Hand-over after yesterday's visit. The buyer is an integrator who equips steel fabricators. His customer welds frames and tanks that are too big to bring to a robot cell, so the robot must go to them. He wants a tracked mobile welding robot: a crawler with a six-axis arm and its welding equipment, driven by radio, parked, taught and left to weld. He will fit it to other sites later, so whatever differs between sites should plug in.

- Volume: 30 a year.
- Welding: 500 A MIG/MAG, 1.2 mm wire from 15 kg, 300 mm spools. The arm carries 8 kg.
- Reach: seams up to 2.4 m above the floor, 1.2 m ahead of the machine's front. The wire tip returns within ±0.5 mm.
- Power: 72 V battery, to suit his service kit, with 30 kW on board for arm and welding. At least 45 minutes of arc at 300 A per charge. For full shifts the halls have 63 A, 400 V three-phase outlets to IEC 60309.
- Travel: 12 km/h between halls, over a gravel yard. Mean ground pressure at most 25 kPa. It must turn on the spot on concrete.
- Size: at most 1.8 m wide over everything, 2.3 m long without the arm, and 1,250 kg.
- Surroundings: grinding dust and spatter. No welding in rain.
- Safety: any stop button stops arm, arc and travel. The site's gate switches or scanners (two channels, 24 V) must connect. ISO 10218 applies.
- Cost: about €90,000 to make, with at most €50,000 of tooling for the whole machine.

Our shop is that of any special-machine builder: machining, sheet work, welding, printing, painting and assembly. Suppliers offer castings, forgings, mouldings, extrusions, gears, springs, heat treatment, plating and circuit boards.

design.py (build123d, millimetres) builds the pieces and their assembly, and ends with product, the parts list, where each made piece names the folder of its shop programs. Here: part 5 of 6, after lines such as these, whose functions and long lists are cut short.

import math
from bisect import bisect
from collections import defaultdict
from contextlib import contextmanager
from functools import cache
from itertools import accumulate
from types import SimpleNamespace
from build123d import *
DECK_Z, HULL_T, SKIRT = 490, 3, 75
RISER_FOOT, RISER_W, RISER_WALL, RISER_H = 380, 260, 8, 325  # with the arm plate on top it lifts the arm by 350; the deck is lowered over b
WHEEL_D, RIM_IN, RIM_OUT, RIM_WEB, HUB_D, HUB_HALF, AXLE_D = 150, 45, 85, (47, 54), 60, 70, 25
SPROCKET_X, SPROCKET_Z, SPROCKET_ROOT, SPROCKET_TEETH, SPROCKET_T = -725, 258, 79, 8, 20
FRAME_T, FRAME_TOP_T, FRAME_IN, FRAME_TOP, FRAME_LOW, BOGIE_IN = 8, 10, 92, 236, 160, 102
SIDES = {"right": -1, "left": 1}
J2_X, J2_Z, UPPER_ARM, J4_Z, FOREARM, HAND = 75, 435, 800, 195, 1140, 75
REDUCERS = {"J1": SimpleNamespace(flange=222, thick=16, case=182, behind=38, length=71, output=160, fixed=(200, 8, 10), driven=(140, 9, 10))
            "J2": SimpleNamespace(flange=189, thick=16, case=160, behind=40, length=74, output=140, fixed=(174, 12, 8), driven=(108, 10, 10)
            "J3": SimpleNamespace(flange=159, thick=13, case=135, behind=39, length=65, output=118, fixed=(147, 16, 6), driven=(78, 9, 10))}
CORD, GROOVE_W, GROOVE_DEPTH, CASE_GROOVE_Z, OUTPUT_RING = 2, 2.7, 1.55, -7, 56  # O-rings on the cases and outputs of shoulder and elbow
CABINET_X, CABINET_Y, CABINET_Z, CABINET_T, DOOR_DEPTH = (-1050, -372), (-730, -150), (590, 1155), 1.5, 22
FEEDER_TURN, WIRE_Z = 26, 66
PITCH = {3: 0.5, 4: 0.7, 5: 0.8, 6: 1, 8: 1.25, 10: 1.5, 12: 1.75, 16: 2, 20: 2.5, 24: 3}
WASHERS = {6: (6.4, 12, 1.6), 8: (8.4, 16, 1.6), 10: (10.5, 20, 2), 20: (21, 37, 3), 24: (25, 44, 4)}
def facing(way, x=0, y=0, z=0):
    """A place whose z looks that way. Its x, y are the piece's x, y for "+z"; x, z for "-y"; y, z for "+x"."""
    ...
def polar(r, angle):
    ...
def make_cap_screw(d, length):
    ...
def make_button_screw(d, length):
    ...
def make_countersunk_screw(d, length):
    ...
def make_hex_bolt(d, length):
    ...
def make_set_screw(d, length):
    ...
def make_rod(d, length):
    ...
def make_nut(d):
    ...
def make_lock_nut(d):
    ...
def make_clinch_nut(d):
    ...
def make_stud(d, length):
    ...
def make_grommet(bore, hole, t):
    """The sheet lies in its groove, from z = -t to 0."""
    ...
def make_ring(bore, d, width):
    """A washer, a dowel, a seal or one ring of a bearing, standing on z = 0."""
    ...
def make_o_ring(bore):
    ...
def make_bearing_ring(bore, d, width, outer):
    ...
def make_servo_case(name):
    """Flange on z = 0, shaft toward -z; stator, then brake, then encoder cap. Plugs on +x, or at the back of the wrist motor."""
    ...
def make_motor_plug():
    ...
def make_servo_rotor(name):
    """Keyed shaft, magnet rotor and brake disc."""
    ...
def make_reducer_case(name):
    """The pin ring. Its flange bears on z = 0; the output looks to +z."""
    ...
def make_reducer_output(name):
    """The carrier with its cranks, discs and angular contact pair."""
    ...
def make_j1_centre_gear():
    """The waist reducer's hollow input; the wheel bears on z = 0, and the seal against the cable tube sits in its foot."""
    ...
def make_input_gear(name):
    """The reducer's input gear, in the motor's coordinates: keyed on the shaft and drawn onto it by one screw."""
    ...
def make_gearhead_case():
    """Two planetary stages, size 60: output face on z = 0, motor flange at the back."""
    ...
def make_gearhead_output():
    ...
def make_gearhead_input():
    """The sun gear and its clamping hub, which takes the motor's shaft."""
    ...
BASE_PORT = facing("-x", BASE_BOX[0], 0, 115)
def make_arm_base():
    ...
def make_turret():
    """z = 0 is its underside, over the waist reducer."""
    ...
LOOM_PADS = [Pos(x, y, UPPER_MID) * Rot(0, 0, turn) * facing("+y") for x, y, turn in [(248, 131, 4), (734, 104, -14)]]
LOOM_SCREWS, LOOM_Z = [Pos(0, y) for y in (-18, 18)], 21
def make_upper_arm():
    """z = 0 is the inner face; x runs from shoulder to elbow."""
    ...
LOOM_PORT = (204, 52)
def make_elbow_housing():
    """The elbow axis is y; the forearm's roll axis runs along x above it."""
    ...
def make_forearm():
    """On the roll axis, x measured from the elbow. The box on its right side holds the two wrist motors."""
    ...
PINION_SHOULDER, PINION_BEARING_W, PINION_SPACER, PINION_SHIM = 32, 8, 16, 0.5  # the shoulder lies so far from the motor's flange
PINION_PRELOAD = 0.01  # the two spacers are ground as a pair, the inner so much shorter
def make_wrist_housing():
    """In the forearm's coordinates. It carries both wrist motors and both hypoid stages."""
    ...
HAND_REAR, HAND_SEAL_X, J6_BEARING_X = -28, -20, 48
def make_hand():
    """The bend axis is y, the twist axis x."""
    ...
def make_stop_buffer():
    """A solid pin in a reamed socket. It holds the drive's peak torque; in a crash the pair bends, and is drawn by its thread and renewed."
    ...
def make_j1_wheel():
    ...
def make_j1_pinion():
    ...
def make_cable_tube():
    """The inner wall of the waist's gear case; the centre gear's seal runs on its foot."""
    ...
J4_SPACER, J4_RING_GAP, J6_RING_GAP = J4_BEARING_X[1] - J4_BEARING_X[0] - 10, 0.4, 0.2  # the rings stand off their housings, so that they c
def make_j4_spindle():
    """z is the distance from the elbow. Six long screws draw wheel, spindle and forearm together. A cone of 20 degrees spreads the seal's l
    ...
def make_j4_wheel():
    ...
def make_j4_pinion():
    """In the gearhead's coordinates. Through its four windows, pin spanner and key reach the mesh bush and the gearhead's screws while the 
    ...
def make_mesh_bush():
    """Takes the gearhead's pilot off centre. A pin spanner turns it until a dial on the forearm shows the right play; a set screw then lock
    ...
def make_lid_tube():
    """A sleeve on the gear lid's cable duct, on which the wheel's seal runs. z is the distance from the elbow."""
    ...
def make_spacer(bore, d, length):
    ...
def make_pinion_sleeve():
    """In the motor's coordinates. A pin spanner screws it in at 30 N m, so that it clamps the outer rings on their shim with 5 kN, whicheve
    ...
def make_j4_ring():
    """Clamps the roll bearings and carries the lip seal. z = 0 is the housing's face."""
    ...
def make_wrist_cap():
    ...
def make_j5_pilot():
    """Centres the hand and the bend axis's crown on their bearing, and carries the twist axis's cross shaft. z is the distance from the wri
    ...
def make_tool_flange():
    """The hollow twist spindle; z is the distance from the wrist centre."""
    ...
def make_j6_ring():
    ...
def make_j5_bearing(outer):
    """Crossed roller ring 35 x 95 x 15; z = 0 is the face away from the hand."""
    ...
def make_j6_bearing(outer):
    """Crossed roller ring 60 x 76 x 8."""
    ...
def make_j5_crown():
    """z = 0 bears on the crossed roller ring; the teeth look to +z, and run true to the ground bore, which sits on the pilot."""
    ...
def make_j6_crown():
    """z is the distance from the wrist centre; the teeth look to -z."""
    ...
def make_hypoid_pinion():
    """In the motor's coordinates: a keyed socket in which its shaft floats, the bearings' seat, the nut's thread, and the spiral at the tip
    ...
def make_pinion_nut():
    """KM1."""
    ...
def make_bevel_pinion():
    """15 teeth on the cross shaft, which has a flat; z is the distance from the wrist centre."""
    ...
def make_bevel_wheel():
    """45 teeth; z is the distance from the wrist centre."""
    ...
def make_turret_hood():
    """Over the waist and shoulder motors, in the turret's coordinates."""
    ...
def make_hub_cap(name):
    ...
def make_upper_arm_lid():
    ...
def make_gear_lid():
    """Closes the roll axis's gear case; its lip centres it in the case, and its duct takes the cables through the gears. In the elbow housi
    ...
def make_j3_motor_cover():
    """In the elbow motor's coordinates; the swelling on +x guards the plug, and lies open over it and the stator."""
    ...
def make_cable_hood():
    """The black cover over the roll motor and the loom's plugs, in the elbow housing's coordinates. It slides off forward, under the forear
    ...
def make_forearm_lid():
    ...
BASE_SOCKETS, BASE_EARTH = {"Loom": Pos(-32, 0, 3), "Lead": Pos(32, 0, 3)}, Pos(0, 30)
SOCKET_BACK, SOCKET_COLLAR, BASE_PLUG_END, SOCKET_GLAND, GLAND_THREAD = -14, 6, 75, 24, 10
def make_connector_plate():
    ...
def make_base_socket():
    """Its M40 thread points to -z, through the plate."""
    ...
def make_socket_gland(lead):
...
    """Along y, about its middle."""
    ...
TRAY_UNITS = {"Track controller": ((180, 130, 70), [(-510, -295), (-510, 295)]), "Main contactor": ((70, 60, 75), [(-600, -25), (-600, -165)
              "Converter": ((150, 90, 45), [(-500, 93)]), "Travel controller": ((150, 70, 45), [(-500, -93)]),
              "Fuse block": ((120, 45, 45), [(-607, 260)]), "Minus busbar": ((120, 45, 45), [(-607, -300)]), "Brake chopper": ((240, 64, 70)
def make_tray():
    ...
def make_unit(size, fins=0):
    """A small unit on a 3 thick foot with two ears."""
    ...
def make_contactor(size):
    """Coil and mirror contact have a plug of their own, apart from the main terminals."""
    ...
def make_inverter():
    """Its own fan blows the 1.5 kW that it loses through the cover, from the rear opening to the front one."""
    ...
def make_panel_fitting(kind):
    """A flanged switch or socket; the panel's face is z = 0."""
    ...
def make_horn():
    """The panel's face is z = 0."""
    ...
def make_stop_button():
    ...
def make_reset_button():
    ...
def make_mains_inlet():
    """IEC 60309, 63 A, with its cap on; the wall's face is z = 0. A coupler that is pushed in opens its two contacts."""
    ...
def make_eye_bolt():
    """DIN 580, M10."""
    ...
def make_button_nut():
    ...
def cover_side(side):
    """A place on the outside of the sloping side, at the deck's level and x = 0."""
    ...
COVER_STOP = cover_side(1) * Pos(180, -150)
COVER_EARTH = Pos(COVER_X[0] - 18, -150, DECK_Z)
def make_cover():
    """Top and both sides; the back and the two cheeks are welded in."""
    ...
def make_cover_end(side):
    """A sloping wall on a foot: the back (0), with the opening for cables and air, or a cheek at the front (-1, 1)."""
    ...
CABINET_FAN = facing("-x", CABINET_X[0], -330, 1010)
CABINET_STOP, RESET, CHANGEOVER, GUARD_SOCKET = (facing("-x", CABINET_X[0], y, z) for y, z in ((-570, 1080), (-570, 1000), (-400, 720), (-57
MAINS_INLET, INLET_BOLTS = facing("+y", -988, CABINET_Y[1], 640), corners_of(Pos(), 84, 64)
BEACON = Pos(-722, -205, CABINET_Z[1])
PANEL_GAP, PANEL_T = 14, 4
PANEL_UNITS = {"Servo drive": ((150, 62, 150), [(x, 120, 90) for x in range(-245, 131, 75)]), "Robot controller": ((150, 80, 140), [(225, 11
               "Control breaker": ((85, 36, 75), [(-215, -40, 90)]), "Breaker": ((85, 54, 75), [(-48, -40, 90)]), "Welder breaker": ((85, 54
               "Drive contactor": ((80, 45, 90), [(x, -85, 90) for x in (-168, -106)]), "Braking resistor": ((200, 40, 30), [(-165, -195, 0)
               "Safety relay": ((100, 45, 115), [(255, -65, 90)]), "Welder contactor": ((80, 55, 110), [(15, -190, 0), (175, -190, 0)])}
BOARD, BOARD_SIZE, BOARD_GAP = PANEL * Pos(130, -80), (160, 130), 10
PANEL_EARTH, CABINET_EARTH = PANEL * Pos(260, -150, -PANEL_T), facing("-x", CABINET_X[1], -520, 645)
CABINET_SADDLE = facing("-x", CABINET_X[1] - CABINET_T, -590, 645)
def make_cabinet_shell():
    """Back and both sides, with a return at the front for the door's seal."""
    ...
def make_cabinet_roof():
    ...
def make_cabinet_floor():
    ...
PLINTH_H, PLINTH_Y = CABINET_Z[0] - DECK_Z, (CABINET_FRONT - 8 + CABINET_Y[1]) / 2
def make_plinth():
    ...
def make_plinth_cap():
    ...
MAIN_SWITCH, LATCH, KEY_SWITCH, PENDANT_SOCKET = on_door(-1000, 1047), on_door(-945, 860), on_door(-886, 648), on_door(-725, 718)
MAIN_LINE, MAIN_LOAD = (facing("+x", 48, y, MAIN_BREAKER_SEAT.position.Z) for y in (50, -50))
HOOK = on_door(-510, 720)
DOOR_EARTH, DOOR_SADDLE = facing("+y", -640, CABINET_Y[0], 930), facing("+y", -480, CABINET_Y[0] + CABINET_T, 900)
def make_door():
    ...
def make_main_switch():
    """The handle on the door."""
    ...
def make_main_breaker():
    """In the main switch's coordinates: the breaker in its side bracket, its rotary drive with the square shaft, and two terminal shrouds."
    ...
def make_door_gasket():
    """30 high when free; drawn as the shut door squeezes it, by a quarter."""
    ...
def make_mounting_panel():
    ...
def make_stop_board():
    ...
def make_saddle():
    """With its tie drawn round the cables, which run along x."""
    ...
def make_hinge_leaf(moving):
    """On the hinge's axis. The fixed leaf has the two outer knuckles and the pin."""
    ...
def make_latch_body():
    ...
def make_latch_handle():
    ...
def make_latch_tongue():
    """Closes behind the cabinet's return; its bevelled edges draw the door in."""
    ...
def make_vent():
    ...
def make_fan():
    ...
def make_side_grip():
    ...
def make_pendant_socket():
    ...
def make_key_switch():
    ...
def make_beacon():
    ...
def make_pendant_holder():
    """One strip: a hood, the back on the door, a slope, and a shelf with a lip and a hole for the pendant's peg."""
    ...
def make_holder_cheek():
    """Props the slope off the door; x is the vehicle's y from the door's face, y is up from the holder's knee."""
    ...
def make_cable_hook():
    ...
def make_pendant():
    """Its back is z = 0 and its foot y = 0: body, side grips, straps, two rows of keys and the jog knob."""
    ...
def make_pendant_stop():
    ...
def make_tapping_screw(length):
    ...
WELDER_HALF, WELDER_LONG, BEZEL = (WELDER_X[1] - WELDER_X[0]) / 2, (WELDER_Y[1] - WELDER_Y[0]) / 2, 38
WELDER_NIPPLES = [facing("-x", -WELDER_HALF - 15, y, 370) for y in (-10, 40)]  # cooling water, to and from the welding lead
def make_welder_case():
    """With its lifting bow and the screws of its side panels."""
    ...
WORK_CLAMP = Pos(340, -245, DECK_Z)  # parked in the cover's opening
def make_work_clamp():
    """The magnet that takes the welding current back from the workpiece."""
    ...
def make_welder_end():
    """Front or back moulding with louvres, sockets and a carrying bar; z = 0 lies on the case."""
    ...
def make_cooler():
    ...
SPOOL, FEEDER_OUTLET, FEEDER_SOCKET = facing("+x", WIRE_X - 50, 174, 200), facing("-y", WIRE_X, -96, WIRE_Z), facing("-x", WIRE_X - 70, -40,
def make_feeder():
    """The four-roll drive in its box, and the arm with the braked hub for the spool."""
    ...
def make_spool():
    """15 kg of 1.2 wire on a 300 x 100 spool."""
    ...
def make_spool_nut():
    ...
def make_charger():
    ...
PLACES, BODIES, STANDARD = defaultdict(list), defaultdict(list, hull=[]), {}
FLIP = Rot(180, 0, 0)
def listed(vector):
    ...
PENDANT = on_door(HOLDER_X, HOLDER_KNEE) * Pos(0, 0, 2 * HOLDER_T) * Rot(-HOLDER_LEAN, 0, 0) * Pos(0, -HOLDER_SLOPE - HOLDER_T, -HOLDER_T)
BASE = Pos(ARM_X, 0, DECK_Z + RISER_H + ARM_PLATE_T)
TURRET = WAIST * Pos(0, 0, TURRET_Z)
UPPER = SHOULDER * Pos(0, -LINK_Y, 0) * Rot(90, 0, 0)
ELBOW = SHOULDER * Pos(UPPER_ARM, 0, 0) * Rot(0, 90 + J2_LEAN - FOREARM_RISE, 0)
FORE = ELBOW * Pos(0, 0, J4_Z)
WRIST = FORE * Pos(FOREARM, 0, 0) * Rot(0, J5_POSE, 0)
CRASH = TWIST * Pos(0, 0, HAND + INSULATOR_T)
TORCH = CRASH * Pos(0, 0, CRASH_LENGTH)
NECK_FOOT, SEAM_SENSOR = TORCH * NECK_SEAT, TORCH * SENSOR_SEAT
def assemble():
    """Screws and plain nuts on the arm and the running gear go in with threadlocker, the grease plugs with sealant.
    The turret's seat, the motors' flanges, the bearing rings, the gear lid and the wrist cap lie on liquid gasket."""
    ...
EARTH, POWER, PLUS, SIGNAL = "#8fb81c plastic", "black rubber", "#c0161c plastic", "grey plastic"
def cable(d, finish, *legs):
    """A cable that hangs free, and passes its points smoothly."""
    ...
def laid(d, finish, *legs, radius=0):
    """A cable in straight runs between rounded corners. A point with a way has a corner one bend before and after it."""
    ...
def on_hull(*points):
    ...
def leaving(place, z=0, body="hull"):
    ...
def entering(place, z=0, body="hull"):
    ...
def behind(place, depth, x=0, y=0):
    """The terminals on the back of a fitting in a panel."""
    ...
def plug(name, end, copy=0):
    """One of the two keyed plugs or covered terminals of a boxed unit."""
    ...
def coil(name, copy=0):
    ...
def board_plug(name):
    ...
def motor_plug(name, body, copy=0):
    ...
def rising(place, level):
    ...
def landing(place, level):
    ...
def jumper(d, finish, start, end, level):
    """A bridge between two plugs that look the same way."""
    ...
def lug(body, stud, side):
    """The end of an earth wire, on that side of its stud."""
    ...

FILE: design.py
def battery_cables():
    top, (x, y, _) = BATTERY_FLOOR + BATTERY_SIZE[2] + 24, HATCH_PORT.position
    pole = lambda k, outer: (BATTERIES[k].position.X, BATTERIES[k].position.Y + math.copysign(BATTERY_POLE, BATTERIES[k].position.Y) * (1 if outer else -1), top)
    isolator, socket, terminal = REAR_FITTINGS["Isolator"], REAR_FITTINGS["Charge socket"], {name: INVERTER * at for name, at in INVERTER_TERMINALS.items()}
    live, switched, minus, fused = plug("Main contactor", 1), plug("Main contactor", -1, 1), plug("Minus busbar", 1), plug("Fuse block", 1)
    out = [laid(20, PLUS, on_hull(pole(k, k % 2), pole(k + 1, k % 2))) for k in range(5)]
    out += [laid(20, PLUS, on_hull(pole(5, True), (-400, 340, top)), *landing(plug("Main fuse", 1), 440)),
            laid(20, PLUS, *rising(plug("Main fuse", -1), 415), entering(behind(isolator, 38, 11))),
            laid(20, PLUS, leaving(behind(isolator, 38, -11)), on_hull((-730, -90, 445)), *landing(live, 445)),
            laid(20, PLUS, *rising(live, 450), on_hull((-380, y - 11, 450), (x + 5, y - 11, 450), (x + 5, y - 11, 628)), entering(terminal["plus"])),
            laid(20, POWER, on_hull(pole(0, True), (-400, -340, top)), *landing(plug("Minus busbar", -1), 450)),
            laid(20, POWER, *rising(minus, 425), on_hull((-420, -120, 425), (-400, y + 11, 450), (x + 5, y + 11, 450), (x + 5, y + 11, 628)), entering(terminal["minus"])),
            jumper(14, PLUS, plug("Main contactor", -1), plug("Main contactor", 1, 1), 420), jumper(10, PLUS, live, plug("Fuse block", -1), 408),
            laid(10, PLUS, *rising(fused, 390), entering(behind(socket, 38, 10))), laid(10, POWER, *rising(minus, 380), on_hull((-700, -60, 375)), entering(behind(socket, 38, -10))),
            laid(6, PLUS, leaving(CHARGER * facing("+y", 70, 60, 30)), on_hull((250, -400, 510), (250, y, 520), (x + 21, y, 520), (x + 21, y, 470), (-300, y + 35, 474)), *landing(fused, 440)),
            laid(6, POWER, leaving(CHARGER * facing("+y", 55, 60, 30)), on_hull((240, -400, 510), (240, 100, 520), (-60, 100, 628)), entering(terminal["minus"] * Pos(8, 0))),
            jumper(6, PLUS, fused, plug("Converter", 1), 380), jumper(6, POWER, minus, plug("Converter", 1), 385), jumper(6, SIGNAL, plug("Converter", -1), plug("Travel controller", 1), 362),
            laid(5, SIGNAL, *rising(plug("Converter", -1), 395), on_hull((-800, 280, 395)), entering(behind(TUB_FAN, 34))),
            laid(5, SIGNAL, *rising(plug("Travel controller", 1), 372), on_hull((-800, 140, 372)), entering(behind(REAR_FITTINGS["Horn"], 38))),
            jumper(6, SIGNAL, plug("Converter", -1), coil("Main contactor"), 398), jumper(6, SIGNAL, coil("Main contactor", 1), coil("Main contactor"), 390),
            jumper(14, PLUS, switched, plug("Brake chopper", 1), 450), laid(14, POWER, *rising(minus, 450), on_hull((-400, -250, 450)), *landing(plug("Brake chopper", -1), 450))]
    for k, side in enumerate(SIDES.values()):
        supply, phases, box = plug("Track controller", -side, k), plug("Track controller", side, k), Pos(SPROCKET_X, side * 209, SPROCKET_Z + 100)
        out += [jumper(14, PLUS, switched, supply, 428), jumper(14, POWER, minus, supply, 414), jumper(6, SIGNAL, plug("Travel controller", side), supply, 392), jumper(6, SIGNAL, phases, box, 390),
                jumper(6, SIGNAL, coil("Main contactor", 1), supply, 400)]
        out += [jumper(12, "#e8701a plastic", phases * Pos(12 * n, 0), box * Pos(-14 * side * n, 0), 420) for n in (-1, 0, 1)]
    return out


def earth_wires():
    return [laid(6, EARTH, leaving(INVERTER * facing("-y", -170, -INVERTER_SIZE[1] / 2, 25)), on_hull((-235, -385, 512)), lug("hull", HATCH_EARTH, 270)),
            laid(6, EARTH, lug("hull", HATCH_EARTH, 250), on_hull((-250, -420, 510)), lug("hull", DECK_EARTH, 130)),
            laid(6, EARTH, lug("hull", DECK_EARTH, 0), on_hull((-100, -455, 505), (300, -440, 505), (300, -100, 505), (440, 0, 560), (465, 0, 890)), lug("hull", BASE * BASE_PORT * BASE_EARTH, 90)),
            laid(6, EARTH, lug("hull", DECK_EARTH, 150), on_hull((-268, -430, 512), (-268, -180, 535), (-345, -190, 535)), lug("hull", COVER_EARTH, 240)),
            laid(6, EARTH, lug("hull", DECK_EARTH, 110), on_hull((-258, -300, 525), (-258, -130, 550), (-400, -130, 560), (-553, -115, 635), (-553, -300, 635)), lug("hull", CABINET_EARTH, 0)),
            laid(6, EARTH, leaving(behind(MAINS_INLET, 25, 15)), on_hull((-850, -230, 610), (-600, -470, 610)), lug("hull", CABINET_EARTH, 90)),
            laid(6, EARTH, lug("hull", CABINET_EARTH, -40), on_hull((-410, -350, 680), (-440, -210, 700)), lug("hull", PANEL_EARTH * Pos(0, 0, 2), -90)),
            laid(6, EARTH, lug("hull", CABINET_EARTH, 180), *to_door(9, 7), lug("door", DOOR_EARTH, 0))]


def welder_socket(end, x, z=85):
    """On the welder's right end (-1) or its left end (1)."""
    return WELDER * facing("+y" if end > 0 else "-y", x, end * (WELDER_LONG + (10 if z < 400 else 14)), z)

def deck_cables():
    turns = [(680 + x, -500 + y, DECK_Z + 9 + 4 * (x < 0)) for k in range(14) for x, y in [polar(math.sqrt(2) * (195 - 5 * k), 45 - 90 * k)]]
    return [laid(18, "#3a3b3d plastic", leaving(welder_socket(1, 80)), on_hull((-335, 680, 555), (-335, 480, 545), (275, 480, 545), (275, -150, 545), (440, -190, 505), (510, -305, DECK_Z + 9), *turns, (565, -625, DECK_Z + 20), (565, -470, 521), (500, -245, 521)),
                 entering(WORK_CLAMP * facing("+x", 11, 0, 31)), radius=190),
            laid(8, POWER, leaving(welder_socket(1, -80)), ("hull", COOLER, [(105, 99, 85)])),
            laid(8, SIGNAL, leaving(welder_socket(-1, -80, 480)), on_hull((-560, -112, 950), (-400, -105, 850), (-335, -20, 650), (-260, 130, 610), (250, 215, 600), (400, 225, 540)), entering(FEEDER * FEEDER_SOCKET)),
            *(laid(8, finish, leaving(COOLER * facing("-y", x, -172, 370)), entering(WELDER * nipple)) for x, finish, nipple in zip((-25, 25), ("#1560d0 plastic", PLUS), WELDER_NIPPLES)),
            cable(1.2, "copper", ("hull", FEEDER, [(WIRE_X, 159, 60), (WIRE_X, 29, WIRE_Z)])),
            laid(7, POWER, ("hull", CHARGER, [(-20, -72, 86), (-20, -108, 86)]), ("hull", cover_side(-1), [(20, 42, 8), (-90, 30, 8), (-200, 36, 10), (-205, 95, 20), (-174, 95, 20)])),
            laid(5, POWER, ("hull", CHARGER, [(-30, -72, 76), (-30, -106, 76)]), ("hull", cover_side(-1), [(30, 64, 5), (-60, 96, 5), (-115, 128, 12)]), radius=60),
            laid(22, POWER, ("hull", cover_side(-1), [(-115, 128, 12), (-185, 164, 12)]))]


def to_door(a, b):
    """Through both saddles, with a loop for the door's swing; a, b: the cable's place in the bundle."""
    return [("hull", CABINET_SADDLE, [(25, a, 21 + b), (-70, a, 21 + b)]), on_hull((-540 + b, -660, 650 - a), (-540 + b, -610, 760 - a)), ("door", Pos(), [(-415, -660 + b, 800 - a)]), ("door", DOOR_SADDLE, [(65, a, 21 + b), (-40, a, 21 + b)])]


def from_tub(x, y):
    """Up through the ports in the deck and the cabinet's floor, and out from under the panel."""
    x, y = DECK_PORTS[0][0] + x, DECK_PORTS[0][1] + y
    return on_hull((x, y, 445), (x, y, 655), (x - 40, -335, 665))


def cabinet_cables():
    (x, y), changeover = DECK_PORTS[1], lambda a, b: behind(CHANGEOVER, 38, 9 * a, 9 * b)
    socket = lambda x: entering(behind(PENDANT_SOCKET, 20, x), body="door")
    load = lambda y: leaving(MAIN_SWITCH * MAIN_LOAD * Pos(0, y))
    power = [laid(18, POWER, leaving(INVERTER * INVERTER_TERMINALS["out"]), on_hull((-370, -105, 530), (-480, -120, 502), (-475, -290, 502), (x, y, 502), (x, y, 729)), entering(changeover(1, -1))),
             laid(18, POWER, leaving(behind(MAINS_INLET, 25)), on_hull((-870, -270, 650), (-860, -391, 711)), entering(changeover(1, 1))),
             laid(18, POWER, leaving(changeover(-1, 0)), on_hull((-930, -480, 880), (-780, -600, 980), (-780, -645, 1097)), entering(MAIN_SWITCH * MAIN_LINE)),
             laid(18, POWER, load(22), on_hull((-697, -660, 940)), *landing(plug("Welder breaker", 1), -420)),
             laid(18, POWER, load(0), on_hull((-800, -640, 900)), *landing(plug("Breaker", 1), -420)), laid(18, POWER, load(-22), on_hull((-880, -540, 890)), *landing(plug("Control breaker", 1), -400)),
             jumper(18, POWER, plug("Welder breaker", -1), plug("Welder contactor", -1), -345), jumper(18, POWER, plug("Welder contactor", 1), plug("Welder contactor", -1, 1), -345),
             laid(18, POWER, *rising(plug("Welder contactor", 1, 1), -375), on_hull((-722, -375, 635), (-722, 680, 635)), entering(welder_socket(1, 0))),
             jumper(12, POWER, plug("Breaker", -1), plug("Drive contactor", -1, 1), -303), jumper(12, POWER, plug("Drive contactor", 1, 1), plug("Drive contactor", -1), -303),
             jumper(12, POWER, plug("Drive contactor", 1), plug("Servo drive", -1), -365), jumper(6, POWER, plug("Control breaker", -1), plug("Cabinet supply", 1), -305),
             jumper(6, POWER, plug("Servo drive", -1, 1), plug("Braking resistor", 1), -345), *(jumper(12, POWER, plug("Servo drive", -1, k), plug("Servo drive", -1, k + 1), -363) for k in range(5))]
    stop = [laid(5, SIGNAL, *rising(board_plug("pendant"), -440), *to_door(-9, 7), ("door", Pos(), [(-640, -680, 780)]), socket(-20)),
            laid(5, SIGNAL, *rising(plug("Safety relay", 1), -440), *to_door(0, 0), ("door", Pos(), [(-620, -680, 770)]), socket(20)),
            laid(5, SIGNAL, leaving(behind(KEY_SWITCH, 40), body="door"), ("door", Pos(), [(-800, -660, 685)]), socket(0)),
            laid(5, SIGNAL, leaving(behind(CABINET_STOP, 45)), *landing(board_plug("cabinet"), -400)), laid(5, SIGNAL, leaving(behind(RESET, 45)), *landing(board_plug("reset"), -350)),
            laid(5, SIGNAL, leaving(behind(COVER_STOP, 45)), on_hull((-250, 420, 560), (-370, 420, 560), (-370, -125, 560), (-566, -110, 629), (-566, -330, 629)), *landing(board_plug("cover"), -330)),
            laid(6, SIGNAL, *rising(plug("Travel controller", -1), 445), from_tub(8, 8), *landing(board_plug("radio"), -335)),
            laid(6, SIGNAL, *rising(plug("Converter", -1), 445), from_tub(-8, 8), *landing(board_plug("supply"), -335)),
            laid(6, SIGNAL, *rising(coil("Main contactor", 1), 445), from_tub(-8, -8), *landing(board_plug("tracks"), -335)),
            jumper(5, SIGNAL, board_plug("relay in"), plug("Safety relay", 1), -305), jumper(6, SIGNAL, board_plug("relay out"), plug("Safety relay", -1), -310),
            jumper(6, SIGNAL, board_plug("relay travel"), plug("Safety relay", -1), -320), laid(6, SIGNAL, leaving(behind(GUARD_SOCKET, 38)), on_hull((-760, -500, 776)), *landing(board_plug("guard"), -400)),
            laid(6, SIGNAL, leaving(behind(MAINS_INLET, 25, 0, 16)), on_hull((-985, -310, 700), (-800, -368, 752)), *landing(board_plug("inlet"), -368)),
            jumper(5, SIGNAL, board_plug("arm"), coil("Drive contactor", 1), -282), jumper(5, SIGNAL, coil("Drive contactor", 1), coil("Drive contactor"), -280),
            jumper(5, SIGNAL, board_plug("arm"), plug("Servo drive", -1, 5), -340), jumper(6, SIGNAL, board_plug("brakes"), plug("Servo drive", -1, 4), -345),
            jumper(5, SIGNAL, board_plug("welder"), coil("Welder contactor", 1), -300), jumper(5, SIGNAL, coil("Welder contactor", 1), coil("Welder contactor"), -300),
            jumper(8, POWER, board_plug("brakes"), plug("Servo drive", 1, 5), -375)]
    control = [jumper(6, SIGNAL, plug("Cabinet supply", -1), plug("Robot controller", -1), -372), jumper(6, SIGNAL, plug("Robot controller", 1), plug("Servo drive", 1, 5), -345),
               *(jumper(6, SIGNAL, plug("Servo drive", 1, k), plug("Servo drive", 1, k + 1), -345) for k in range(5)),
               laid(5, SIGNAL, *rising(plug("Travel controller", -1), 445), from_tub(8, -8), *landing(plug("Robot controller", -1), -340)),
               laid(5, SIGNAL, *rising(plug("Cabinet supply", -1), -380), on_hull((-970, -380, 1010)), entering(behind(CABINET_FAN, 34))),
               laid(5, SIGNAL, *rising(plug("Robot controller", 1), -335), on_hull((-520, -335, 1137)), entering(BEACON * FLIP)),
               laid(6, SIGNAL, *rising(plug("Robot controller", -1), -365), on_hull((-562, -365, 640), (-562, -125, 640), (-555, -125, 970)), entering(welder_socket(-1, 0, 480))),
               laid(8, SIGNAL, *rising(plug("Robot controller", -1), -440), on_hull((-420, -480, 680)), *to_door(0, 9), ("door", Pos(), [(-680, -675, 790)]), socket(-34))]
    turns = [(HOOK.position.X + 30 * (1 - math.cos(t)) + (168 - 9 * (k // 6 % 4)) * math.sin(t), CABINET_Y[0] - 18 - 1.7 * k, 691 - (190 - 11 * (k // 6 * 3 % 7)) * (1 - math.cos(t)))
             for k in range(1, 39) for t in [k * math.pi / 3]]
    pendant = cable(9, "#b9b6aa plastic", ("door", PENDANT_SOCKET, [(-34, 0, 24, "+z")]), ("door", Pos(), [(-735, -800, 670), (-690, -770, 540), (-640, -750, 600), (HOOK.position.X, CABINET_Y[0] - 16, 691, "+x"), *turns, (-560, -815, 325), (-730, -820, 410), (-780, -830, 520), (-695, -850, 675)]),
                    ("door", PENDANT, [(-96, -60, 28), (-96, 8, 28, "+y")]))
    return power + stop + control + [pendant]


def up_waist(name):
    """A cable's place in the waist's tube."""
    x, y = {"Loom": (8, -9), "Lead": (-10, 2), "Conduit": (9, 12)}[name]
    return "waist", TURRET, [(x, y, -66, "+z"), (x, y, 30, "+z")]


def through_base(name, *points):
    """From the back of a socket in the base up the waist's tube."""
    return [("hull", BASE * BASE_PORT * BASE_SOCKETS[name], [(0, 0, z, "-z") for z in (0, SOCKET_BACK - SOCKET_GLAND)]), ("hull", BASE, points), up_waist(name)]


def arm_cables():
    # Loom and welding lead each make a service loop beside the turret. From the waist's tube they have 950 and 825 to the upper arm, and over the shoulder's range need 700 and 650 at most.
    # Round the elbow the lead has 850 and needs 790. It lies behind the loom and the upper arm
    axis, hood, duct = ELBOW * Pos(0, 0, J4_Z), (LOOM_PORT[0], 45, LOOM_PORT[1]), (60, 0, 8, "+x")
    clamps = [("shoulder", UPPER * pad, [(0, 0, LOOM_Z, "+x")]) for pad in LOOM_PADS]
    base_plug = lambda name: entering(BASE * BASE_PORT * BASE_SOCKETS[name], BASE_PLUG_END)
    trunk = through_base("Loom", (-95, -28, 119), (-22, -17, 157))
    branch = (*trunk[-1][:2], trunk[-1][2][-1:])
    to_forearm = lambda k, y, z: [("elbow", ELBOW, [hood, (135, 33 + 7 * k, 43), (80, 33 + 7 * k, 37), (30, 28 + 7 * k, 95)]), ("elbow", axis, [(5, y, z), (150, y, z)]), ("forearm", FORE, [(320, y, z)])]
    return [laid(20, POWER, *rising(plug("Servo drive", 1, 5), -395), on_hull((-470, -395, 635), (-470, -78, 635), (-365, -70, 585), (-215, 75, 565), (180, 120, 580), (338, -32, 605)), base_plug("Loom")),
            laid(22, POWER, on_hull(tuple(welder_socket(-1, -80).position), (-625, -145, 575), (-385, -112, 562), (-330, 30, 550), (-200, 165, 540), (215, 195, 545), (331, 32, 605)), base_plug("Lead")),
            cable(20, POWER, *trunk),
            cable(20, POWER, branch, ("waist", TURRET, [(-1, -7, 81), (-79, -21, 132), (-137, -90, 105), (-153, -152, 59), (-120, -226, 23), (-27, -232, 12), (6, -165, 46), (-38, -113, 85), (-123, -118, 127)]),
                  ("shoulder", UPPER, [(148, 178, 32)]), clamps[0], ("shoulder", UPPER, [(480, 162, 36)]), clamps[1],
                  ("shoulder", UPPER, [(806, 96, 54), (838, 35, 98)]), ("elbow", ELBOW, [(105, -199, 51), (178, -158, 63), (LOOM_PORT[0], -85, LOOM_PORT[1], "+y"), (*hood, "+y")])),
            cable(22, POWER, *through_base("Lead", (-107, 28, 119), (-40, 13, 157)),
                  ("waist", TURRET, [(-33, -6, 87), (-97, -29, 112), (-161, -72, 82), (-180, -121, 50), (-129, -191, 15), (-40, -168, 18), (-18, -123, 48), (-44, -61, 114), (-82, -67, 189)]),
                  ("shoulder", UPPER, [(184, 76, -16), (205, 73, 3), (270, 80, 33), (400, 86, 38), (547, 81, 46), (639, 66, -10), (685, 94, -134), (772, 178, -273)]),
                  ("elbow", axis, [(-185, 141, -89), (-76, 50, -31), duct]), ("forearm", FORE, [(300, 0, 8, "+x"), (780, 0, 8, "+x"), (1025, 0, 45)]),
                  ("bend", WRIST, [(HAND_REAR, 0, -10), (40, 0, 0)]), ("twist", TORCH, [(0, 0, -20, "+z"), (0, 0, 20, "+z")])),
            # The wire has a conduit of its own, which passes none of these loops. It rises through riser and waist from the feeder beside them, swings in one wide bow to the back of the elbow,
            # and there becomes the lead's liner: 3.6 m and 440 degrees of bends in all, none under R 150, so that friction multiplies the drag by 2 to 3 and the wire takes no set
            cable(10, "black plastic", leaving(FEEDER * FEEDER_OUTLET), ("hull", FEEDER, [(WIRE_X, -118, WIRE_Z, "-y"), (WIRE_X, -208, WIRE_Z + 24), (WIRE_X, -274, WIRE_Z + 90), (WIRE_X, -298, WIRE_Z + 180, "+z")]), up_waist("Conduit"), ("waist", TURRET, [(-8, 9, 138)]),
                  ("shoulder", UPPER, [(158, 77, -129), (362, 146, -239), (560, 208, -388), (794, 196, -394)]), ("elbow", axis, [(-185, 194, -111), (-100, 58, -7), duct])),
            laid(9, POWER, branch, ("waist", TURRET, [(-8, -6, 165), (-118, -6, 165), (-122, 45, 80), (-122, 100, 76)]), motor_plug("J1", "waist")),
            laid(9, POWER, branch, ("waist", TURRET, [(8, -4, 198), (J2_X, -4, 198)]), motor_plug("J2", "waist")),
            laid(8, POWER, ("elbow", ELBOW, [hood, (135, 33, 48), (99, 35, 15)]), motor_plug("J3", "elbow")),
            laid(7, POWER, ("elbow", ELBOW, [hood, (222, 100, 48)]), motor_plug("J4", "elbow")),
            *(laid(7, POWER, *to_forearm(k, y, -12), ("forearm", FORE, [(725, -15, -y), (800, -74, -y), (840, -80, -1.5 * y)]), motor_plug("Wrist", "forearm", k)) for k, y in enumerate((-8, 8))),
            # The torch's signals pass through the hollow wrist beside the welding lead, and end on the slip ring
            laid(5, SIGNAL, *to_forearm(-1, 0, -18), ("forearm", FORE, [(940, 14, -8)]), ("bend", WRIST, [(-45, 14.5, 0), (HAND + INSULATOR_T + CRASH_LENGTH - 14, 14.5, 0)]), radius=40),
            laid(5, SIGNAL, ("twist", TORCH * TORCH_SOCKETS[0], [(0, 0, 8), (0, 0, 36)]), entering(CRASH * CRASH_SOCKET, 8, "twist")),
            laid(5, SIGNAL, leaving(TORCH * TORCH_SOCKETS[1], 8, "twist"), entering(SEAM_SENSOR * facing("-y", 0, -32, 14), body="twist")),
            cable(1.2, "copper", ("twist", NECK_FOOT * NECK_TIP, [(0, 0, 50), (0, 0, WIRE_TIP)]))]


def cables():
    return battery_cables() + earth_wires() + deck_cables() + cabinet_cables() + arm_cables()


# ======== Product ========

YELLOW, BLUE, RED, BLACK, DARK, GREY, CREAM = (f"{colour} paint" for colour in ("#e9b800", "#1448b0", "#c0161c", "#161617", "#232426", "#5b5c58", "#d8d3c6"))
STEEL, ZINC, BLACKENED = "steel", "zinc steel", "blackened steel"


def copies(name, piece):
    return [place * piece for place in PLACES[name]]


def made(folder, material, finish, **words):
    return {"folder": folder, "material": material, "finish": finish, **words}


def bought(name, finish, material, grams, **words):
    return {"bought": name, "finish": finish, "material": material, "grams": grams, **words}


def turned_thread(d, pitch, low, high, male=True, place=Pos()):
    return {"male": male, "d": d, "pitch": pitch, "from": listed((place * Pos(0, 0, high)).position), "to": listed((place * Pos(0, 0, low)).position)}


def threads_of(piece):
    features = piece.record.features
    return ([turned_thread(f.d, PITCH[f.d], -f.tap, 0, False, f.place) for f in features if f.kind == "hole" and f.tap]
            + [turned_thread(f.d, f.pitch, -f.tap, 0, False, f.place) for f in features if f.kind == "fine thread"]
            + [turned_thread(f.d, f.pitch, f.low, f.high, f.male) for f in features if f.kind == "thread"])


if __name__ == "__main__":
    assemble()
    assembly = Compound(children=[
        *copies("Tub", make_tub()),  # Tub
        *copies("Nose plate", make_nose_plate()),  # Nose plate
        *copies("Rear plate", make_rear_plate()),  # Rear plate
        *copies("Service panel", make_service_panel()),  # Service panel
        *copies("Bearer", make_bearer()),  # Bearer
        *copies("Battery frame", make_battery_frame()),  # Battery frame
        *copies("Doubler", make_doubler()),  # Doubler
        *copies("Gusset", make_gusset()),  # Gusset
        *copies("Cross beam", make_cross_beam()),  # Cross beam
        *copies("Foot plate", make_foot_plate()),  # Foot plate
        *copies("Arm beam", make_arm_beam()),  # Arm beam
        *copies("Arm plate", make_arm_plate()),  # Arm plate
        *copies("Riser foot", make_riser_foot()),  # Riser foot
        *copies("Riser", make_riser()),  # Riser
        *copies("Deck", make_deck()),  # Deck
        *copies("Fender", make_fender()),  # Fender
        *copies("Fender cheek", make_fender_cheek()),  # Fender cheek
        *copies("Hatch", make_hatch()),  # Hatch
        *copies("Touch plate", make_touch_plate()),  # Touch plate
        *copies("Cover", make_cover()),  # Cover
        *copies("Cover back", make_cover_end(0)),  # Cover back
        *copies("Right cover cheek", make_cover_end(-1)),  # Right cover cheek
        *copies("Left cover cheek", make_cover_end(1)),  # Left cover cheek
        *copies("Battery bar", make_battery_bar()),  # Battery bar
        *copies("Drive tray", make_tray()),  # Drive tray
        *copies("Drive housing", make_drive_housing()),  # Drive housing
        *copies("Drive shaft", make_drive_shaft()),  # Drive shaft
        *copies("Drive spacer", make_spacer(36, 44, DRIVE_BEARINGS[1] - DRIVE_BEARINGS[0] - 17)),  # Drive spacer
        *copies("Sprocket hub", make_sprocket_hub()),  # Sprocket hub
        *copies("Sprocket", make_sprocket()),  # Sprocket
        *copies("Frame side", make_frame_side()),  # Frame side
        *copies("Rear frame top", make_frame_top(0)),  # Rear frame top
        *copies("Front frame top", make_frame_top(1)),  # Front frame top
        *copies("Tension lug", make_tension_lug()),  # Tension lug
        *copies("Idler fork", make_idler_fork()),  # Idler fork
        *copies("Bogie plate", make_bogie_plate()),  # Bogie plate
        *copies("Bogie pin", make_bogie_pin()),  # Bogie pin
        *copies("Bogie bush", make_bogie_bush()),  # Bogie bush
        *copies("Red hub", make_wheel_hub()),  # Red hub
        *copies("Black hub", make_wheel_hub()),  # Black hub
        *copies("Red rim", make_wheel_rim()),  # Red rim
        *copies("Black rim", make_wheel_rim()),  # Black rim
        *copies("Wheel spacer", make_spacer(26, 32, 2 * HUB_HALF - 24)),  # Wheel spacer
        *copies("Short sleeve", make_spacer(26, 32, FRAME_IN - HUB_HALF)),  # Short sleeve
        *copies("Long sleeve", make_spacer(26, 32, BOGIE_IN - HUB_HALF)),  # Long sleeve
        *copies("Short axle", make_axle(FRAME_IN)),  # Short axle
        *copies("Long axle", make_axle(BOGIE_IN)),  # Long axle
        *copies("Plinth", make_plinth()),  # Plinth
        *copies("Cabinet shell", make_cabinet_shell()),  # Cabinet shell
        *copies("Cabinet floor", make_cabinet_floor()),  # Cabinet floor
        *copies("Cabinet roof", make_cabinet_roof()),  # Cabinet roof
        *copies("Door", make_door()),  # Door
        *copies("Mounting panel", make_mounting_panel()),  # Mounting panel
        *copies("Pendant holder", make_pendant_holder()),  # Pendant holder
        *copies("Holder cheek", make_holder_cheek()),  # Holder cheek
        *copies("Cable hook", make_cable_hook()),  # Cable hook
        *copies("Stop board", make_stop_board()),  # Stop board
        *copies("Arm base", make_arm_base()),  # Arm base
        *copies("Connector plate", make_connector_plate()),  # Connector plate
        *copies("Stop buffer", make_stop_buffer()),  # Stop buffer
        *copies("J1 wheel", make_j1_wheel()),  # J1 wheel
        *copies("J1 pinion", make_j1_pinion()),  # J1 pinion
        *copies("Turret", make_turret()),  # Turret
        *copies("Cable tube", make_cable_tube()),  # Cable tube
        *copies("Turret hood", make_turret_hood()),  # Turret hood
        *copies("Upper arm", make_upper_arm()),  # Upper arm
        *copies("Upper arm lid", make_upper_arm_lid()),  # Upper arm lid
        *copies("J2 cap", make_hub_cap("J2")),  # J2 cap
        *copies("J3 cap", make_hub_cap("J3")),  # J3 cap
        *copies("Loom cradle", make_loom_cradle()),  # Loom cradle
        *copies("Loom clamp", make_loom_clamp()),  # Loom clamp
        *copies("Elbow housing", make_elbow_housing()),  # Elbow housing
        *copies("J3 motor cover", make_j3_motor_cover()),  # J3 motor cover
        *copies("Gear lid", make_gear_lid()),  # Gear lid
        *copies("Lid tube", make_lid_tube()),  # Lid tube
        *copies("Cable hood", make_cable_hood()),  # Cable hood
        *copies("J4 ring", make_j4_ring()),  # J4 ring
        *copies("J4 spindle", make_j4_spindle()),  # J4 spindle
        *copies("J4 wheel", make_j4_wheel()),  # J4 wheel
        *copies("J4 pinion", make_j4_pinion()),  # J4 pinion
        *copies("Mesh bush", make_mesh_bush()),  # Mesh bush
        *copies("Outer roll spacer", make_spacer(94, 99, J4_SPACER)),  # Outer roll spacer
        *copies("Inner roll spacer", make_spacer(81, 86, J4_SPACER)),  # Inner roll spacer
        *copies("Forearm", make_forearm()),  # Forearm
        *copies("Forearm lid", make_forearm_lid()),  # Forearm lid
        *copies("Wrist housing", make_wrist_housing()),  # Wrist housing
        *copies("Wrist cap", make_wrist_cap()),  # Wrist cap
        *copies("Pinion sleeve", make_pinion_sleeve()),  # Pinion sleeve
        *copies("Inner pinion spacer", make_spacer(12.5, 16, PINION_SPACER - PINION_PRELOAD)),  # Inner pinion spacer
        *copies("Outer pinion spacer", make_spacer(23, 27, PINION_SPACER)),  # Outer pinion spacer
        *copies("Hand", make_hand()),  # Hand
        *copies("J5 pilot", make_j5_pilot()),  # J5 pilot
        *copies("Cross spacer", make_spacer(12.5, 16, 11)),  # Cross spacer
        *copies("Tool flange", make_tool_flange()),  # Tool flange
        *copies("J6 ring", make_j6_ring()),  # J6 ring
        *copies("Torch insulator", make_torch_insulator()),  # Torch insulator
        *copies("Sensor bracket", make_sensor_bracket()),  # Sensor bracket
        *copies("Track", make_track()),  # Track
        *copies("Track motor", make_track_motor()),  # Track motor
        *copies("Track motor output", make_track_motor_output()),  # Track motor output
        *copies("Drive bearing inner ring", make_bearing_ring(35, 72, 17, False)),  # Drive bearing inner ring
        *copies("Drive bearing outer ring", make_bearing_ring(35, 72, 17, True)),  # Drive bearing outer ring
        *copies("Key 10x50", make_key(10, 50)),  # Key 10x50
        *copies("Wheel bearing inner ring", make_bearing_ring(25, 47, 12, False)),  # Wheel bearing inner ring
        *copies("Wheel bearing outer ring", make_bearing_ring(25, 47, 12, True)),  # Wheel bearing outer ring
        *copies("Battery", make_battery()),  # Battery
        *copies("Track controller", make_unit(TRAY_UNITS["Track controller"][0], 9)),  # Track controller
        *copies("Main contactor", make_contactor(TRAY_UNITS["Main contactor"][0])),  # Main contactor
        *copies("Main fuse", make_unit(TRAY_UNITS["Main fuse"][0])),  # Main fuse
        *copies("Fuse block", make_unit(TRAY_UNITS["Fuse block"][0])),  # Fuse block
        *copies("Minus busbar", make_unit(TRAY_UNITS["Minus busbar"][0])),  # Minus busbar
        *copies("Brake chopper", make_unit(TRAY_UNITS["Brake chopper"][0], 9)),  # Brake chopper
        *copies("Converter", make_unit(TRAY_UNITS["Converter"][0], 9)),  # Converter
        *copies("Travel controller", make_unit(TRAY_UNITS["Travel controller"][0])),  # Travel controller
        *copies("Inverter", make_inverter()),  # Inverter
        *copies("Charger", make_charger()),  # Charger
        *copies("Isolator", make_panel_fitting("switch")),  # Isolator
        *copies("Charge socket", make_panel_fitting("socket")),  # Charge socket
        *copies("Horn", make_horn()),  # Horn
        *copies("Service socket", make_panel_fitting("socket")),  # Service socket
        *copies("Stop button", make_stop_button()),  # Stop button
        *copies("Reset button", make_reset_button()),  # Reset button
        *copies("Button nut", make_button_nut()),  # Button nut
        *copies("Welder", make_welder_case()),  # Welder
        *copies("Welder end", make_welder_end()),  # Welder end
        *copies("Cooler", make_cooler()),  # Cooler
        *copies("Feeder", make_feeder()),  # Feeder
        *copies("Spool", make_spool()),  # Spool
        *copies("Spool nut", make_spool_nut()),  # Spool nut
        *copies("Work clamp", make_work_clamp()),  # Work clamp
        *copies("Plinth sleeve", make_spacer(6.6, 12, PLINTH_H - 6)),  # Plinth sleeve
        *copies("Plinth cap", make_plinth_cap()),  # Plinth cap
        *copies("Panel spacer", make_spacer(6.6, 12, PANEL_GAP)),  # Panel spacer
        *copies("Board spacer", make_spacer(3.2, 6, BOARD_GAP)),  # Board spacer
        *copies("Servo drive", make_unit(PANEL_UNITS["Servo drive"][0])),  # Servo drive
        *copies("Robot controller", make_unit(PANEL_UNITS["Robot controller"][0])),  # Robot controller
        *copies("Cabinet supply", make_unit(PANEL_UNITS["Cabinet supply"][0])),  # Cabinet supply
        *copies("Drive contactor", make_contactor(PANEL_UNITS["Drive contactor"][0])),  # Drive contactor
        *copies("Safety relay", make_unit(PANEL_UNITS["Safety relay"][0])),  # Safety relay
        *copies("Welder contactor", make_contactor(PANEL_UNITS["Welder contactor"][0])),  # Welder contactor
        *copies("Breaker", make_unit(PANEL_UNITS["Breaker"][0])),  # Breaker
        *copies("Welder breaker", make_unit(PANEL_UNITS["Welder breaker"][0])),  # Welder breaker
        *copies("Control breaker", make_unit(PANEL_UNITS["Control breaker"][0])),  # Control breaker
        *copies("Braking resistor", make_unit(PANEL_UNITS["Braking resistor"][0])),  # Braking resistor
        *copies("Fan", make_fan()),  # Fan
        *copies("Vent", make_vent()),  # Vent
        *copies("Side grip", make_side_grip()),  # Side grip
        *copies("Beacon", make_beacon()),  # Beacon
        *copies("Door gasket", make_door_gasket()),  # Door gasket
        *copies("Main switch", make_main_switch()),  # Main switch
        *copies("Main breaker", make_main_breaker()),  # Main breaker
        *copies("Mains inlet", make_mains_inlet()),  # Mains inlet
        *copies("Cable eye", make_eye_bolt()),  # Cable eye
        *copies("Changeover switch", make_panel_fitting("switch")),  # Changeover switch
        *copies("Guard socket", make_panel_fitting("socket")),  # Guard socket
        *copies("Pendant socket", make_pendant_socket()),  # Pendant socket
        *copies("Key switch", make_key_switch()),  # Key switch
        *copies("Latch body", make_latch_body()),  # Latch body
        *copies("Latch handle", make_latch_handle()),  # Latch handle
        *copies("Latch tongue", make_latch_tongue()),  # Latch tongue
        *copies("Large washer M5", make_ring(5.5, 18, 2)),  # Large washer M5
        *copies("Large washer M8", make_ring(9, 28, 3)),  # Large washer M8
        *copies("Fixed hinge leaf", make_hinge_leaf(False)),  # Fixed hinge leaf
        *copies("Door hinge leaf", make_hinge_leaf(True)),  # Door hinge leaf
        *copies("Pendant", make_pendant()),  # Pendant
        *copies("Pendant stop", make_pendant_stop()),  # Pendant stop
        *copies("Port grommet", make_grommet(60, PORT_D, HULL_T)),  # Port grommet
        *copies("Wall grommet", make_grommet(24, 50, CABINET_T)),  # Wall grommet
        *copies("Conduit grommet", make_grommet(24, 30, RISER_WALL)),  # Conduit grommet
        *copies("Cable saddle", make_saddle()),  # Cable saddle
        *copies("Loom socket", make_base_socket()),  # Loom socket

        *copies("Loom gland", make_socket_gland(20)),  # Loom gland
        *copies("Loom plug", make_base_plug()),  # Loom plug
        *copies("Lead socket", make_base_socket()),  # Lead socket
        *copies("Lead gland", make_socket_gland(22)),  # Lead gland
        *copies("Lead plug", make_base_plug()),  # Lead plug
        *copies("Socket nut", make_socket_nut()),  # Socket nut
        *copies("J1 reducer case", make_reducer_case("J1")),  # J1 reducer case
        *copies("J1 reducer output", make_reducer_output("J1")),  # J1 reducer output
        *copies("J1 centre gear", make_j1_centre_gear()),  # J1 centre gear
        *copies("J2 reducer case", make_reducer_case("J2")),  # J2 reducer case
        *copies("J2 reducer output", make_reducer_output("J2")),  # J2 reducer output
        *copies("J2 input gear", make_input_gear("J2")),  # J2 input gear
        *copies("J3 reducer case", make_reducer_case("J3")),  # J3 reducer case
        *copies("J3 reducer output", make_reducer_output("J3")),  # J3 reducer output
        *copies("J3 input gear", make_input_gear("J3")),  # J3 input gear
        *copies("J1 motor", make_servo_case("J1")),  # J1 motor
        *copies("J1 rotor", make_servo_rotor("J1")),  # J1 rotor
        *copies("J2 motor", make_servo_case("J2")),  # J2 motor
        *copies("J2 rotor", make_servo_rotor("J2")),  # J2 rotor
        *copies("J3 motor", make_servo_case("J3")),  # J3 motor
        *copies("J3 rotor", make_servo_rotor("J3")),  # J3 rotor
        *copies("J4 motor", make_servo_case("J4")),  # J4 motor
        *copies("J4 rotor", make_servo_rotor("J4")),  # J4 rotor
        *copies("Wrist motor", make_servo_case("Wrist")),  # Wrist motor
        *copies("Wrist rotor", make_servo_rotor("Wrist")),  # Wrist rotor
        *copies("Motor plug", make_motor_plug()),  # Motor plug
        *copies("Gearhead", make_gearhead_case()),  # Gearhead
        *copies("Gearhead output", make_gearhead_output()),  # Gearhead output
        *copies("Gearhead input", make_gearhead_input()),  # Gearhead input
        *copies("Roll bearing inner ring", make_bearing_ring(80, 100, 10, False)),  # Roll bearing inner ring
        *copies("Roll bearing outer ring", make_bearing_ring(80, 100, 10, True)),  # Roll bearing outer ring
        *copies("Lip seal", make_ring(86, 100.2, 8)),  # Lip seal
        *copies("J2 case O-ring", make_o_ring(REDUCERS["J2"].case - 3)),  # J2 case O-ring
        *copies("J3 case O-ring", make_o_ring(REDUCERS["J3"].case - 3)),  # J3 case O-ring
        *copies("Output O-ring", make_o_ring(OUTPUT_RING)),  # Output O-ring
        *copies("Flange seal", make_ring(65, 75.2, 4)),  # Flange seal
        *copies("Lid seal", make_ring(55, 80.2, 8)),  # Lid seal
        *copies("Tube seal", make_ring(50, 58.2, 4)),  # Tube seal
        *copies("Loom boot", make_loom_boot()),  # Loom boot
        *copies("Bend bearing outer ring", make_j5_bearing(True)),  # Bend bearing outer ring
        *copies("Bend bearing inner ring", make_j5_bearing(False)),  # Bend bearing inner ring
        *copies("Twist bearing outer ring", make_j6_bearing(True)),  # Twist bearing outer ring
        *copies("Twist bearing inner ring", make_j6_bearing(False)),  # Twist bearing inner ring
        *copies("Cross bearing inner ring", make_bearing_ring(12, 28, 8, False)),  # Cross bearing inner ring
        *copies("Cross bearing outer ring", make_bearing_ring(12, 28, 8, True)),  # Cross bearing outer ring
        *copies("Pinion bearing inner ring", make_bearing_ring(12, 28, PINION_BEARING_W, False)),  # Pinion bearing inner ring
        *copies("Pinion bearing outer ring", make_bearing_ring(12, 28, PINION_BEARING_W, True)),  # Pinion bearing outer ring
        *copies("Pinion nut", make_pinion_nut()),  # Pinion nut
        *copies("Pinion shim", make_ring(22, 27.9, PINION_SHIM)),  # Pinion shim
        *copies("J5 crown", make_j5_crown()),  # J5 crown
        *copies("J5 pinion", make_hypoid_pinion()),  # J5 pinion
        *copies("J6 crown", make_j6_crown()),  # J6 crown
        *copies("J6 pinion", make_hypoid_pinion()),  # J6 pinion
        *copies("Bevel pinion", make_bevel_pinion()),  # Bevel pinion
        *copies("Bevel wheel", make_bevel_wheel()),  # Bevel wheel
        *copies("Seam sensor", make_seam_sensor()),  # Seam sensor
        *copies("Crash mount", make_crash_mount()),  # Crash mount
        *copies("Torch body", make_torch_body()),  # Torch body
        *copies("Torch neck", make_torch_neck()),  # Torch neck
        *copies("Neck nut", make_neck_nut()),  # Neck nut
        *copies("Contact tip", make_contact_tip()),  # Contact tip
        *copies("Nozzle", make_nozzle()),  # Nozzle
        *copies("Bolt M8x20", make_hex_bolt(8, 20)),  # Bolt M8x20
        *copies("Bolt M10x20", make_hex_bolt(10, 20)),  # Bolt M10x20
        *copies("Bolt M16x90", make_hex_bolt(16, TENSION_BOLT)),  # Bolt M16x90
        *copies("Button screw M4x8", make_button_screw(4, 8)),  # Button screw M4x8
        *copies("Button screw M4x10", make_button_screw(4, 10)),  # Button screw M4x10
        *copies("Button screw M4x12", make_button_screw(4, 12)),  # Button screw M4x12
        *copies("Button screw M5x12", make_button_screw(5, 12)),  # Button screw M5x12
        *copies("Button screw M5x35", make_button_screw(5, 35)),  # Button screw M5x35
        *copies("Button screw M6x12", make_button_screw(6, 12)),  # Button screw M6x12
        *copies("Button screw M6x25", make_button_screw(6, 25)),  # Button screw M6x25
        *copies("Clinch nut M6", make_clinch_nut(6)),  # Clinch nut M6
        *copies("Countersunk screw M5x20", make_countersunk_screw(5, 20)),  # Countersunk screw M5x20
        *copies("Dowel 4x10", make_ring(0, 4, 10)),  # Dowel 4x10
        *copies("Dowel 4x12", make_ring(0, 4, 12)),  # Dowel 4x12
        *copies("Dowel 6x16", make_ring(0, 6, 16)),  # Dowel 6x16
        *copies("Dowel 10x28", make_ring(0, 10, 28)),  # Dowel 10x28
        *copies("Earth stud M6x16", make_stud(6, 16)),  # Earth stud M6x16
        *copies("Lock nut M6", make_lock_nut(6)),  # Lock nut M6
        *copies("Lock nut M8", make_lock_nut(8)),  # Lock nut M8
        *copies("Lock nut M20", make_lock_nut(20)),  # Lock nut M20
        *copies("Lock nut M24", make_lock_nut(24)),  # Lock nut M24
        *copies("Nut M10", make_nut(10)),  # Nut M10
        *copies("Nut M16", make_nut(16)),  # Nut M16
        *copies("Rod M8x315", make_rod(8, 315)),  # Rod M8x315
        *copies("Screw M3x16", make_cap_screw(3, 16)),  # Screw M3x16
        *copies("Screw M4x8", make_cap_screw(4, 8)),  # Screw M4x8
        *copies("Screw M4x10", make_cap_screw(4, 10)),  # Screw M4x10
        *copies("Screw M4x12", make_cap_screw(4, 12)),  # Screw M4x12
        *copies("Screw M4x16", make_cap_screw(4, 16)),  # Screw M4x16
        *copies("Screw M4x20", make_cap_screw(4, 20)),  # Screw M4x20
        *copies("Screw M4x25", make_cap_screw(4, 25)),  # Screw M4x25
        *copies("Screw M5x20", make_cap_screw(5, 20)),  # Screw M5x20
        *copies("Screw M5x50", make_cap_screw(5, 50)),  # Screw M5x50
        *copies("Screw M6x12", make_cap_screw(6, 12)),  # Screw M6x12
        *copies("Screw M6x20", make_cap_screw(6, 20)),  # Screw M6x20
        *copies("Screw M6x25", make_cap_screw(6, 25)),  # Screw M6x25
        *copies("Screw M6x35", make_cap_screw(6, 35)),  # Screw M6x35
        *copies("Screw M6x110", make_cap_screw(6, 110)),  # Screw M6x110
        *copies("Screw M6x140", make_cap_screw(6, 140)),  # Screw M6x140
        *copies("Screw M8x20", make_cap_screw(8, 20)),  # Screw M8x20
        *copies("Screw M8x25", make_cap_screw(8, 25)),  # Screw M8x25
        *copies("Screw M8x30", make_cap_screw(8, 30)),  # Screw M8x30
        *copies("Screw M10x30", make_cap_screw(10, 30)),  # Screw M10x30
        *copies("Screw M10x35", make_cap_screw(10, 35)),  # Screw M10x35
        *copies("Screw M10x40", make_cap_screw(10, 40)),  # Screw M10x40
        *copies("Screw M10x85", make_cap_screw(10, 85)),  # Screw M10x85
        *copies("Screw M16x45", make_cap_screw(16, 45)),  # Screw M16x45
        *copies("Set screw M5x6", make_set_screw(5, 6)),  # Set screw M5x6
        *copies("Set screw M8x10", make_set_screw(8, 10)),  # Set screw M8x10
        *copies("Tapping screw 4.2x9.5", make_tapping_screw(9.5)),  # Tapping screw 4.2x9.5
        *copies("Tapping screw 4.2x13", make_tapping_screw(13)),  # Tapping screw 4.2x13
        *copies("Tapping screw 4.2x32", make_tapping_screw(32)),  # Tapping screw 4.2x32
        *copies("Washer M6", make_ring(*WASHERS[6])),  # Washer M6
        *copies("Washer M8", make_ring(*WASHERS[8])),  # Washer M8
        *copies("Washer M10", make_ring(*WASHERS[10])),  # Washer M10
        *copies("Washer M20", make_ring(*WASHERS[20])),  # Washer M20
        *copies("Washer M24", make_ring(*WASHERS[24])),  # Washer M24
    ])

    product = {
        "name": "Tracked mobile welding robot",
        "yearly": 30,
        "pieces": {
            "Tub": made("tub", "mild steel S235", DARK),
            "Nose plate": made("nose_plate", "mild steel S235", BLUE),
            "Rear plate": made("rear_plate", "mild steel S235", DARK),
            "Service panel": made("service_panel", "mild steel S235", DARK),
            "Bearer": made("bearer", "structural steel S355", DARK),
            "Battery frame": made("battery_frame", "mild steel S235", DARK, threads=threads_of(make_battery_frame())),
            "Doubler": made("doubler", "mild steel S235", DARK),
            "Gusset": made("gusset", "mild steel S235", DARK),
            "Cross beam": made("cross_beam", "structural steel S355", DARK),
            "Foot plate": made("foot_plate", "mild steel S235", DARK),
            "Arm beam": made("arm_beam", "structural steel S355", DARK),
            "Arm plate": made("arm_plate", "mild steel S235", BLUE),
            "Riser foot": made("riser_foot", "mild steel S235", BLUE),
            "Riser": made("riser", "structural steel S355", BLUE),
            "Deck": made("deck", "mild steel S235", BLUE),
            "Fender": made("fender", "mild steel S235", BLUE),
            "Fender cheek": made("fender_cheek", "mild steel S235", BLUE),
            "Hatch": made("hatch", "mild steel S235", DARK),
            "Touch plate": made("touch_plate", "aluminium 5052-H32", "aluminium"),
            "Cover": made("cover", "steel DC01", YELLOW),
            "Cover back": made("cover_back", "steel DC01", YELLOW),
            "Right cover cheek": made("right_cover_cheek", "steel DC01", YELLOW),
            "Left cover cheek": made("left_cover_cheek", "steel DC01", YELLOW),
            "Battery bar": made("battery_bar", "mild steel S235", ZINC),
            "Drive tray": made("drive_tray", "aluminium 5052-H32", "aluminium"),
            "Drive housing": made("drive_housing", "structural steel S355", DARK),
            "Drive shaft": made("drive_shaft", "alloy steel 42CrMo4", STEEL),
            "Drive spacer": made("drive_spacer", "structural steel S355", STEEL),
            "Sprocket hub": made("sprocket_hub", "steel C45", BLACKENED),
            "Sprocket": made("sprocket", "wear steel 450 HB", DARK),
            "Frame side": made("frame_side", "structural steel S355", DARK),
            "Rear frame top": made("rear_frame_top", "structural steel S355", DARK),
            "Front frame top": made("front_frame_top", "structural steel S355", DARK),
            "Tension lug": made("tension_lug", "structural steel S355", DARK),
            "Idler fork": made("idler_fork", "mild steel S235", DARK),
            "Bogie plate": made("bogie_plate", "structural steel S355", DARK),
            "Bogie pin": made("bogie_pin", "alloy steel 42CrMo4", STEEL),
            "Bogie bush": made("bogie_bush", "phosphor bronze", "bronze"),
            "Red hub": made("wheel_hub", "structural steel S355", RED),
            "Black hub": made("wheel_hub", "structural steel S355", DARK),
            "Red rim": made("wheel_rim", "structural steel S355", RED),
            "Black rim": made("wheel_rim", "structural steel S355", DARK),
            "Wheel spacer": made("wheel_spacer", "structural steel S355", STEEL),
            "Short sleeve": made("short_sleeve", "structural steel S355", ZINC),
            "Long sleeve": made("long_sleeve", "structural steel S355", ZINC),
            "Short axle": made("short_axle", "steel C45", ZINC),
            "Long axle": made("long_axle", "steel C45", ZINC),
            "Plinth": made("plinth", "mild steel S235", GREY),
            "Cabinet shell": made("cabinet_shell", "steel DC01", GREY),
            "Cabinet floor": made("cabinet_floor", "steel DC01", GREY),
            "Cabinet roof": made("cabinet_roof", "steel DC01", GREY),
            "Door": made("door", "steel DC01", CREAM),
            "Mounting panel": made("mounting_panel", "mild steel S235", ZINC),
            "Pendant holder": made("pendant_holder", "mild steel S235", DARK),
            "Holder cheek": made("holder_cheek", "mild steel S235", DARK),
            "Cable hook": made("cable_hook", "mild steel S235", DARK),
            "Stop board": made("stop_board", "FR4", "green plastic"),
